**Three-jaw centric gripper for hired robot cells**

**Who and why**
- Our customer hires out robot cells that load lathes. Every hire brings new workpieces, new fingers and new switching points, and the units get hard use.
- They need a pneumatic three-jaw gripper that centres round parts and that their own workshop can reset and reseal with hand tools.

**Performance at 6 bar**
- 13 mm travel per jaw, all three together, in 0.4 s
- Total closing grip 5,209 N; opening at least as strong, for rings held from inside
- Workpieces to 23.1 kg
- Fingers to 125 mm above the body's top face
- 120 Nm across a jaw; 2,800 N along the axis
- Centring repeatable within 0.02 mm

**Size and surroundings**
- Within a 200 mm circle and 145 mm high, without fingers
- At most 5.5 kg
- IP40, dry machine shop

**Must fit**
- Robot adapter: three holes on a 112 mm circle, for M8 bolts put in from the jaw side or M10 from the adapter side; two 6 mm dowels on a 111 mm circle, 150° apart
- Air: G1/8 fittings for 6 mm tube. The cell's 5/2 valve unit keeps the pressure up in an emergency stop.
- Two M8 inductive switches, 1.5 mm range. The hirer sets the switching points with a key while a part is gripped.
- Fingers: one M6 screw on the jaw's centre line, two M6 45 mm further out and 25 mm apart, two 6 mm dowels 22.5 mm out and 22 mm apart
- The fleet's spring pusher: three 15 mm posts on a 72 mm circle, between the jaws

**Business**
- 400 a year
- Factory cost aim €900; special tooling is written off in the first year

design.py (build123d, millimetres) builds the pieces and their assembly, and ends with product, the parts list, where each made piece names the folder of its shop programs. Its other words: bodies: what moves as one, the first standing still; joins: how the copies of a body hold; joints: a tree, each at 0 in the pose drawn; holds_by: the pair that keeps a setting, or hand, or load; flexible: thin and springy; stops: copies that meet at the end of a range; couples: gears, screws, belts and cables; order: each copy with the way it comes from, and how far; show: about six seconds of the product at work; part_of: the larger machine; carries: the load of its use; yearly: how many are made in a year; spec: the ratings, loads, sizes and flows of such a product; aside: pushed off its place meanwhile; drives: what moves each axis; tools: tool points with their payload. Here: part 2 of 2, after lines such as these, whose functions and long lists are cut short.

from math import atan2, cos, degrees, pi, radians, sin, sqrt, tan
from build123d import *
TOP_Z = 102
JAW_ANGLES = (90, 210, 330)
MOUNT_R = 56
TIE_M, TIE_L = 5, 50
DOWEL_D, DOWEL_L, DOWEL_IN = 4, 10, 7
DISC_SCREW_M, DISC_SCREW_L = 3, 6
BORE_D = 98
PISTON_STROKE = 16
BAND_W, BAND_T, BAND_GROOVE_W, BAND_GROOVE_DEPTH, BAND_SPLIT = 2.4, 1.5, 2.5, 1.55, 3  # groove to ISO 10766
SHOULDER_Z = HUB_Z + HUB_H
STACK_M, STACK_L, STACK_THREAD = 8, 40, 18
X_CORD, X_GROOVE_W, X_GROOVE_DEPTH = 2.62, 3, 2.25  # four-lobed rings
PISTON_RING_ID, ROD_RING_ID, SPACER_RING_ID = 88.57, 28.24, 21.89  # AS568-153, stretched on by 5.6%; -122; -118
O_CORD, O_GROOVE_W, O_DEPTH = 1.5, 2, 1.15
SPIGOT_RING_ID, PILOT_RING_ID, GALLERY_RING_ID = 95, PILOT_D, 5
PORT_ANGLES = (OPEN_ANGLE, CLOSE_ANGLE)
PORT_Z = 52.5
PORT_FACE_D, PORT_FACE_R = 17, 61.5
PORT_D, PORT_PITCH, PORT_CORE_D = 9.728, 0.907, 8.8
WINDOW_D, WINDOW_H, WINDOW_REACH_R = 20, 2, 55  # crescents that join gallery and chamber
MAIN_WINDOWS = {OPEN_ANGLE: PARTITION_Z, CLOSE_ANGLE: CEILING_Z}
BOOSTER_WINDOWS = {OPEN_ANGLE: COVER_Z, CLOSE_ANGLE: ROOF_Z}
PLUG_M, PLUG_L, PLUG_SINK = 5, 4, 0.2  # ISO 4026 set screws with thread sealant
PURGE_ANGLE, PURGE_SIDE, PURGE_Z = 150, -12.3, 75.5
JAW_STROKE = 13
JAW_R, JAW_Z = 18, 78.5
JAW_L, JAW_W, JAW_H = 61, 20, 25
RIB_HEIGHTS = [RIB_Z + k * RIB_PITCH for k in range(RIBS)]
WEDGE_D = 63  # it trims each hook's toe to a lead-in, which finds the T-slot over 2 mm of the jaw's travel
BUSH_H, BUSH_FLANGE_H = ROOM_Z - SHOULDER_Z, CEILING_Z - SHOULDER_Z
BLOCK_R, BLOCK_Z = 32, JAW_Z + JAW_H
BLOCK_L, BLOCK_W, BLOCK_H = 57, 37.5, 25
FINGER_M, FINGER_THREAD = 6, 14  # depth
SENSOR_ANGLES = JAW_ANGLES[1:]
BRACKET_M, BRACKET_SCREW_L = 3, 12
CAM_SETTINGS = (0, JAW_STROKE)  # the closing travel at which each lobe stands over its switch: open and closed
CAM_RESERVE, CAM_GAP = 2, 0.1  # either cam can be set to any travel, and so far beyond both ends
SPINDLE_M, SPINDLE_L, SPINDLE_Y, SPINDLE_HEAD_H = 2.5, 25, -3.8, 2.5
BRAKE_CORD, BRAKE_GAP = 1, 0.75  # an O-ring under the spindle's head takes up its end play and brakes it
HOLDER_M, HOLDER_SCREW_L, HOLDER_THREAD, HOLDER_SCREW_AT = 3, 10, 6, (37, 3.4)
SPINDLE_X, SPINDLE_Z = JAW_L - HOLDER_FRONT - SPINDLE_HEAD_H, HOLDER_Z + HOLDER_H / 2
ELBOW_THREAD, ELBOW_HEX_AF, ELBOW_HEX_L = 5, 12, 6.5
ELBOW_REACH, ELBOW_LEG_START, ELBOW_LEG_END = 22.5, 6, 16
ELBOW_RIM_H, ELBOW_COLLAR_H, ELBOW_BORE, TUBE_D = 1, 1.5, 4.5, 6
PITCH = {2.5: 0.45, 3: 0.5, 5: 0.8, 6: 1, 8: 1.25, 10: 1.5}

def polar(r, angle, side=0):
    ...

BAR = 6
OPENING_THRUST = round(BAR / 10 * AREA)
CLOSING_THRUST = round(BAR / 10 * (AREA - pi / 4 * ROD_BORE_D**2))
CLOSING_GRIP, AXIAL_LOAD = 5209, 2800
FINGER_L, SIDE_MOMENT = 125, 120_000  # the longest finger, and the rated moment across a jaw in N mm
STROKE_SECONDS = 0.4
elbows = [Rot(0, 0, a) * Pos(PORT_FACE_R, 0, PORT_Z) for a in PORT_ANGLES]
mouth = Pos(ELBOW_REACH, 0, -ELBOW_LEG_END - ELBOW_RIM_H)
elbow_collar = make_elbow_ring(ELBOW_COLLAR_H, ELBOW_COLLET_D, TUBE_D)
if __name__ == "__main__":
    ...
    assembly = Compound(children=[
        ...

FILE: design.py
        *[place * mouth * Pos(0, 0, -ELBOW_COLLAR_H) * elbow_collar for place in elbows],  # Elbow release collar
    ])


def copies(name, *numbers):
    return [f"{name}-{n}" for n in numbers]


def radial(angle, length=1):
    return [*polar(length, angle), 0]


def cam_unit(n):
    return [f"{name}-{n}" for name in ("Cam holder", "Holder screw", "Friction ring", "Cam spindle", "Switch cam")]


def made(folder, material, finish):
    return {"folder": folder, "material": material, "finish": finish}


def four_lobed(bore):
    return {"bought": f"X-ring {bore} x {X_CORD} NBR 70", "material": "rubber NBR", "finish": "black rubber"}


def step(*names, way, travel):
    return {"put": list(names), "from": way, "travel": travel}


ALLOY, CASE_STEEL = "aluminium 7075-T6", "case-hardening steel 16MnCr5"
OLIVE = "#868370 anodised aluminium"
ELBOW = "push-in elbow fitting G1/8 with sealant-coated thread, for 6 mm tube, 10 bar"
ABOVE, BELOW = [0, 0, 1], [0, 0, -1]
CAM_FEED = PITCH[SPINDLE_M] / 360  # mm a degree

# Supply: filtered air, 2 to 6 bar, from an outside 5/2 valve, 3.2 litres a cycle. The port at 255 degrees feeds both
# lower chambers and opens, the port at 285 degrees feeds both upper chambers and closes. There is no electric part.
product = {
    "name": "Pneumatic three-jaw centric gripper, size 125, with booster cylinder",
    "yearly": 400,
    "part_of": "industrial robot",
    "pieces": {
        "Housing": made("housing", ALLOY, OLIVE),
        "Booster housing": made("booster_housing", ALLOY, OLIVE),
        "Bottom cover": made("bottom_cover", ALLOY, "#757058 anodised aluminium"),
        "Rod bush": made("rod_bush", "phosphor bronze", "bronze"),
        "Main piston": made("main_piston", ALLOY, "aluminium"),
        "Booster piston": made("booster_piston", ALLOY, "aluminium"),
        "Spacer rod": made("spacer_rod", "alloy steel 42CrMo4", "steel"),
        "Wedge": made("wedge", CASE_STEEL, "steel"),
        "Base jaw": made("base_jaw", CASE_STEEL, "blackened steel"),
        "Cover disc": made("cover_disc", "stainless steel 304", "stainless steel"),
        "Type label": made("type_label", "PET", "#14284b plastic"),
        "Sensor bracket": made("sensor_bracket", "acetal (POM)", "black plastic"),
        "Sensor stop": made("sensor_stop", "acetal (POM)", "black plastic"),
        "Cam holder": made("cam_holder", "aluminium 6061-T6", "#1c1c1e anodised aluminium"),
        "Switch cam": made("switch_cam", "mild steel S235", "blackened steel"),
        "Piston screw": {"bought": f"ISO4762 M{STACK_M}x{STACK_L}", "finish": "blackened steel"},
        "Bracket screw": {"bought": f"ISO4762 M{BRACKET_M}x{BRACKET_SCREW_L}", "finish": "stainless steel"},
        "Housing screw": {"bought": f"ISO10642 M{TIE_M}x{TIE_L}"},
        "Disc screw": {"bought": f"ISO10642 M{DISC_SCREW_M}x{DISC_SCREW_L}", "finish": "stainless steel"},
        "Holder screw": {"bought": f"ISO7380 M{HOLDER_M}x{HOLDER_SCREW_L}", "finish": "blackened steel"},
        "Cam spindle": {"bought": f"socket cap screw M{SPINDLE_M} x {SPINDLE_L}, A2, threaded to the head", "material": "stainless steel 304",
                        "finish": "stainless steel", "grams": 1.1,
                        "threads": [{"male": True, "d": SPINDLE_M, "pitch": PITCH[SPINDLE_M], "from": [0, 0, 0], "to": [0, 0, -SPINDLE_L]}]},
        "Friction ring": {"bought": f"ORING {SPINDLE_M}x{BRAKE_CORD}", "material": "rubber NBR"},
        "Plug": {"bought": f"ISO4026 M{PLUG_M}x{PLUG_L}", "finish": "stainless steel"},
        "Dowel": {"bought": f"ISO2338 {DOWEL_D}x{DOWEL_L}"},
        "Guide ring": {"bought": f"split piston guide ring {BORE_D} x {BAND_GROOVE_W} x {BAND_GROOVE_DEPTH} ISO 10766, bronze-filled PTFE", "material": "PTFE",
                       "finish": "#6b4a2b plastic", "grams": 3.4, "flexible": True},
        "Piston seal": four_lobed(PISTON_RING_ID),
        "Rod seal": four_lobed(ROD_RING_ID),
        "Spacer seal": four_lobed(SPACER_RING_ID),
        "Spigot O-ring": {"bought": f"ORING {SPIGOT_RING_ID}x{O_CORD}", "material": "rubber NBR"},
        "Pilot O-ring": {"bought": f"ORING {PILOT_RING_ID}x{O_CORD}", "material": "rubber NBR"},
        "Gallery O-ring": {"bought": f"ORING {GALLERY_RING_ID}x{O_CORD}", "material": "rubber NBR"},
        "Elbow stud": {"bought": ELBOW, "material": "brass", "finish": "nickel", "grams": 8,
                       "threads": [{"male": True, "d": PORT_D, "pitch": PORT_PITCH, "from": [0, 0, 0], "to": [-ELBOW_THREAD, 0, 0]}]},
        "Elbow body": {"bought": ELBOW, "material": "PBT", "finish": "#23262b plastic", "grams": 5},
        "Elbow rim": {"bought": ELBOW, "material": "brass", "finish": "nickel", "grams": 1},
        "Elbow release collar": {"bought": ELBOW, "material": "acetal (POM)", "finish": "black plastic", "grams": 0.3},
    },
    "bodies": {
        "housing": ["Housing-1"],
        "piston stack": ["Wedge-1", "Main piston-1", "Spacer rod-1", "Booster piston-1", "Piston screw-1",
                         *copies("Guide ring", 1, 2), *copies("Piston seal", 1, 2), *copies("Pilot O-ring", 1, 2)],
        **{f"jaw {n}": [f"Base jaw-{n}",
                        *([f"Cam holder-{n - 1}", f"Holder screw-{n - 1}", f"Friction ring-{n - 1}"] if n > 1 else [])] for n in (1, 2, 3)},
        **{f"spindle {n}": [f"Cam spindle-{n}"] for n in (1, 2)},
        **{f"cam {n}": [f"Switch cam-{n}"] for n in (1, 2)},
    },
    "joins": [
        ["Rod bush-1", "Housing-1", "press"],  # with retaining compound, which seals the seat
        *[[name, "Housing-1", "press"] for name in copies("Sensor stop", 1, 2)],
        ["Type label-1", "Housing-1", "glue"],
        *[[name, "Booster housing-1", "press"] for name in copies("Dowel", 1, 2)],
        # Inside the bought elbow: the rim is pressed in; the collar is snapped into it and slides a little
        *[[f"Elbow {a}-{n}", f"Elbow {b}-{n}", "press"] for n in (1, 2) for a, b in (("rim", "body"), ("release collar", "rim"))],
    ],
    "joints": [
        {"name": "piston", "type": "slide", "on": "housing", "moves": "piston stack", "at": [0, 0, SHOULDER_Z + BUSH_H / 2], "axis": ABOVE, "range": [-PISTON_STROKE, 0]},
        *[{"name": f"jaw {n}", "type": "slide", "on": "housing", "moves": f"jaw {n}", "at": [*polar(JAW_R + JAW_L / 2, a), JAW_Z + RIB_HEIGHTS[1]],
           "axis": radial(a), "range": [-JAW_STROKE, 0]} for n, a in enumerate(JAW_ANGLES, 1)],
        # The cams are set by hand, with the switch in place and the workpiece gripped
        *[joint for n, (a, setting) in enumerate(zip(SENSOR_ANGLES, CAM_SETTINGS), 1)
          for at, ends in [([*polar(JAW_R + SPINDLE_X, a, SPINDLE_Y), JAW_Z + SPINDLE_Z], (-CAM_RESERVE - setting, JAW_STROKE + CAM_RESERVE - setting))]
          for joint in (
            {"name": f"spindle {n}", "type": "hinge", "on": f"jaw {n + 1}", "moves": f"spindle {n}", "at": at, "axis": radial(a, -1),
             "range": [end / CAM_FEED for end in ends], "holds_by": [f"Friction ring-{n}", f"Cam spindle-{n}"]},
            {"name": f"cam {n}", "type": "slide", "on": f"jaw {n + 1}", "moves": f"cam {n}", "at": at, "axis": radial(a), "range": list(ends)})],
    ],
    "stops": [
        {"joint": "piston", "at": 0, "between": ["Main piston-1", "Rod bush-1"]},
        {"joint": "piston", "at": -PISTON_STROKE, "between": ["Main piston-1", "Booster housing-1"]},
        *[{"joint": f"cam {n}", "at": end - setting, "between": [f"Switch cam-{n}", f"Cam holder-{n}"]}
          for n, setting in enumerate(CAM_SETTINGS, 1) for end in (-CAM_RESERVE, JAW_STROKE + CAM_RESERVE)],
    ],
    "couples": [
        *[{"follows": f"jaw {n}", "drive": "piston", "ratio": JAW_STROKE / PISTON_STROKE, "between": [f"Base jaw-{n}", "Wedge-1"]} for n in (1, 2, 3)],
        *[{"follows": f"cam {n}", "drive": f"spindle {n}", "ratio": CAM_FEED, "between": [f"Switch cam-{n}", f"Cam spindle-{n}"]} for n in (1, 2)],
    ],
    "drives": [{"joint": "piston", "by": ["Housing-1", "Main piston-1"], "rated": CLOSING_THRUST, "peak": OPENING_THRUST, "speed": PISTON_STROKE / STROKE_SECONDS}],
    "tools": [{"on": "Base jaw-1", "at": [*polar(BLOCK_R, JAW_ANGLES[0]), BLOCK_Z + BLOCK_H], "payload_kg": 23.1}],
    "carries": [{"on": copies("Base jaw", 1, 2, 3), "newtons": AXIAL_LOAD}],
    # Steel screws: M8 class 12.9 at 24 Nm, M5 class 10.9 at 6 Nm. All take medium threadlocker,
    # but for the cams' spindles and the screws that clamp the switches.
    "order": [
        {"put": ["Housing-1"]},
        {"group": "rod bush", "steps": [{"put": ["Rod bush-1"]}, step("Rod seal-1", way=BELOW, travel=10)]},
        step("@rod bush", way=BELOW, travel=40),
        step(*copies("Sensor stop", 1, 2), way=BELOW, travel=40),
        step("Base jaw-1", way=radial(JAW_ANGLES[0]), travel=60),
        *[move for n, a in enumerate(SENSOR_ANGLES, 1) for move in (
            {"group": f"spindle with cam {n}", "steps": [
                {"put": [f"Cam spindle-{n}"]}, step(f"Friction ring-{n}", way=radial(a, -1), travel=30), step(f"Switch cam-{n}", way=radial(a, -1), travel=35)]},
            {"group": f"cam unit {n}", "steps": [{"put": [f"Cam holder-{n}"]}, step(f"@spindle with cam {n}", way=radial(a - 90), travel=15)]},
            {"group": f"jaw with cam {n}", "steps": [
                {"put": [f"Base jaw-{n + 1}"]}, step(f"@cam unit {n}", way=BELOW, travel=15), step(f"Holder screw-{n}", way=BELOW, travel=20)]},
            step(f"@jaw with cam {n}", way=radial(a), travel=60))],
        # The jaws are drawn out to let the wedge down, and pushed back to 9 +- 1 mm outside their open place. There the hooks'
        # toes drop into the T-slots, and the wedge pulls the jaws in as it goes on down.
        {**step("Wedge-1", way=ABOVE, travel=55), "aside": {
            name: radial(a, WEDGE_D / 2 - JAW_R + 1) for n, a in enumerate(JAW_ANGLES, 1) for name in [f"Base jaw-{n}", *(cam_unit(n - 1) if n > 1 else [])]}},
        {"group": "main piston", "steps": [
            {"put": ["Main piston-1"]}, step("Pilot O-ring-1", way=ABOVE, travel=10), step("Piston seal-1", way=ABOVE, travel=10),
            step("Guide ring-1", way=BELOW, travel=10)]},
        step("@main piston", way=BELOW, travel=40),
        step("Spacer rod-1", way=BELOW, travel=35),
        {"group": "booster", "steps": [
            {"put": ["Booster housing-1"]}, step("Dowel-1", way=ABOVE, travel=15), step("Dowel-2", way=BELOW, travel=15),
            step("Spacer seal-1", way=ABOVE, travel=10), step("Spigot O-ring-1", way=ABOVE, travel=10),
            step(*copies("Gallery O-ring", 1, 2), way=ABOVE, travel=10)]},
        step("@booster", way=BELOW, travel=30),
        {"group": "booster piston", "steps": [
            {"put": ["Booster piston-1"]}, step("Pilot O-ring-2", way=ABOVE, travel=10), step("Piston seal-2", way=ABOVE, travel=10),
            step("Guide ring-2", way=BELOW, travel=10)]},
        step("@booster piston", way=BELOW, travel=40),
        step("Piston screw-1", way=BELOW, travel=80),
        {"group": "bottom cover", "steps": [
            {"put": ["Bottom cover-1"]}, step("Spigot O-ring-2", way=ABOVE, travel=10),
            step(*copies("Gallery O-ring", 3, 4), way=ABOVE, travel=10)]},
        step("@bottom cover", way=BELOW, travel=20),
        step(*copies("Housing screw", *range(1, 7)), way=BELOW, travel=55),
        step(*copies("Plug", 1, 2), way=BELOW, travel=10),
        step("Plug-3", way=radial(PURGE_ANGLE), travel=15),
        step("Cover disc-1", way=ABOVE, travel=10),
        step(*copies("Disc screw", 1, 2, 3), way=ABOVE, travel=10),
        step("Type label-1", way=ABOVE, travel=10),
        # Each bracket's third screw is only run in: it is tightened, across the slit, once the user has pushed a switch up to its stop.
        *[step(*names, way=radial(a), travel=30) for n, a in enumerate(SENSOR_ANGLES, 1)
          for names in ([f"Sensor bracket-{n}"], copies("Bracket screw", 3 * n - 2, 3 * n - 1, 3 * n))],
        *[step(*[f"Elbow {part}-{n}" for part in ("stud", "body", "rim", "release collar")], way=radial(a), travel=20) for n, a in enumerate(PORT_ANGLES, 1)],
    ],
    "show": [
        {"move": {"piston": -PISTON_STROKE}, "seconds": 1.5},
        {"move": {"piston": 0}, "seconds": 1.5},
        {"move": {"piston": -PISTON_STROKE}, "seconds": STROKE_SECONDS},
        {"move": {"piston": -PISTON_STROKE}, "seconds": 1},
        {"move": {"piston": 0}, "seconds": STROKE_SECONDS},
        {"move": {"piston": 0}, "seconds": 1},
    ],
    "spec": {
        "grams": 4500,
        "size": [None, None, BLOCK_Z + BLOCK_H],
        "ip": 40,
        "mates": [["Housing-1", "G1/8"], ["Bottom cover-1", f"PCD {2 * MOUNT_R}"], ["Base jaw-1", f"M{FINGER_M}"]],
        "work": [{"drive": "piston", "by": "fluid", "out": "jaw 1", "travel": JAW_STROKE, "newtons": CLOSING_GRIP, "rated": CLOSING_THRUST}],
        # The grip falls as the fingers grow; here the whole of it acts at the tip of the longest
        "loads": [
            *[{"in": name, "bar": BAR} for name in ("Housing-1", "Booster housing-1")],
            *[{"on": f"Base jaw-{n}", "newtons": round(CLOSING_GRIP / 3), "way": radial(a), "at": [*polar(BLOCK_R, a), TOP_Z + FINGER_L]}
              for n, a in enumerate(JAW_ANGLES, 1)],
            {"on": "Base jaw-1", "newtons": round(SIDE_MOMENT / FINGER_L), "way": [1, 0, 0], "at": [*polar(BLOCK_R, JAW_ANGLES[0]), TOP_Z + FINGER_L]}],
        "flows": [{"of": "air", "bar": BAR, "in": [*polar(PORT_FACE_R + ELBOW_REACH, a), PORT_Z - ELBOW_LEG_END], "out": [*polar(WINDOW_REACH_R - 4, a), z + WINDOW_H / 2]}
                  for windows in (MAIN_WINDOWS, BOOSTER_WINDOWS) for a, z in windows.items()],
    },
}
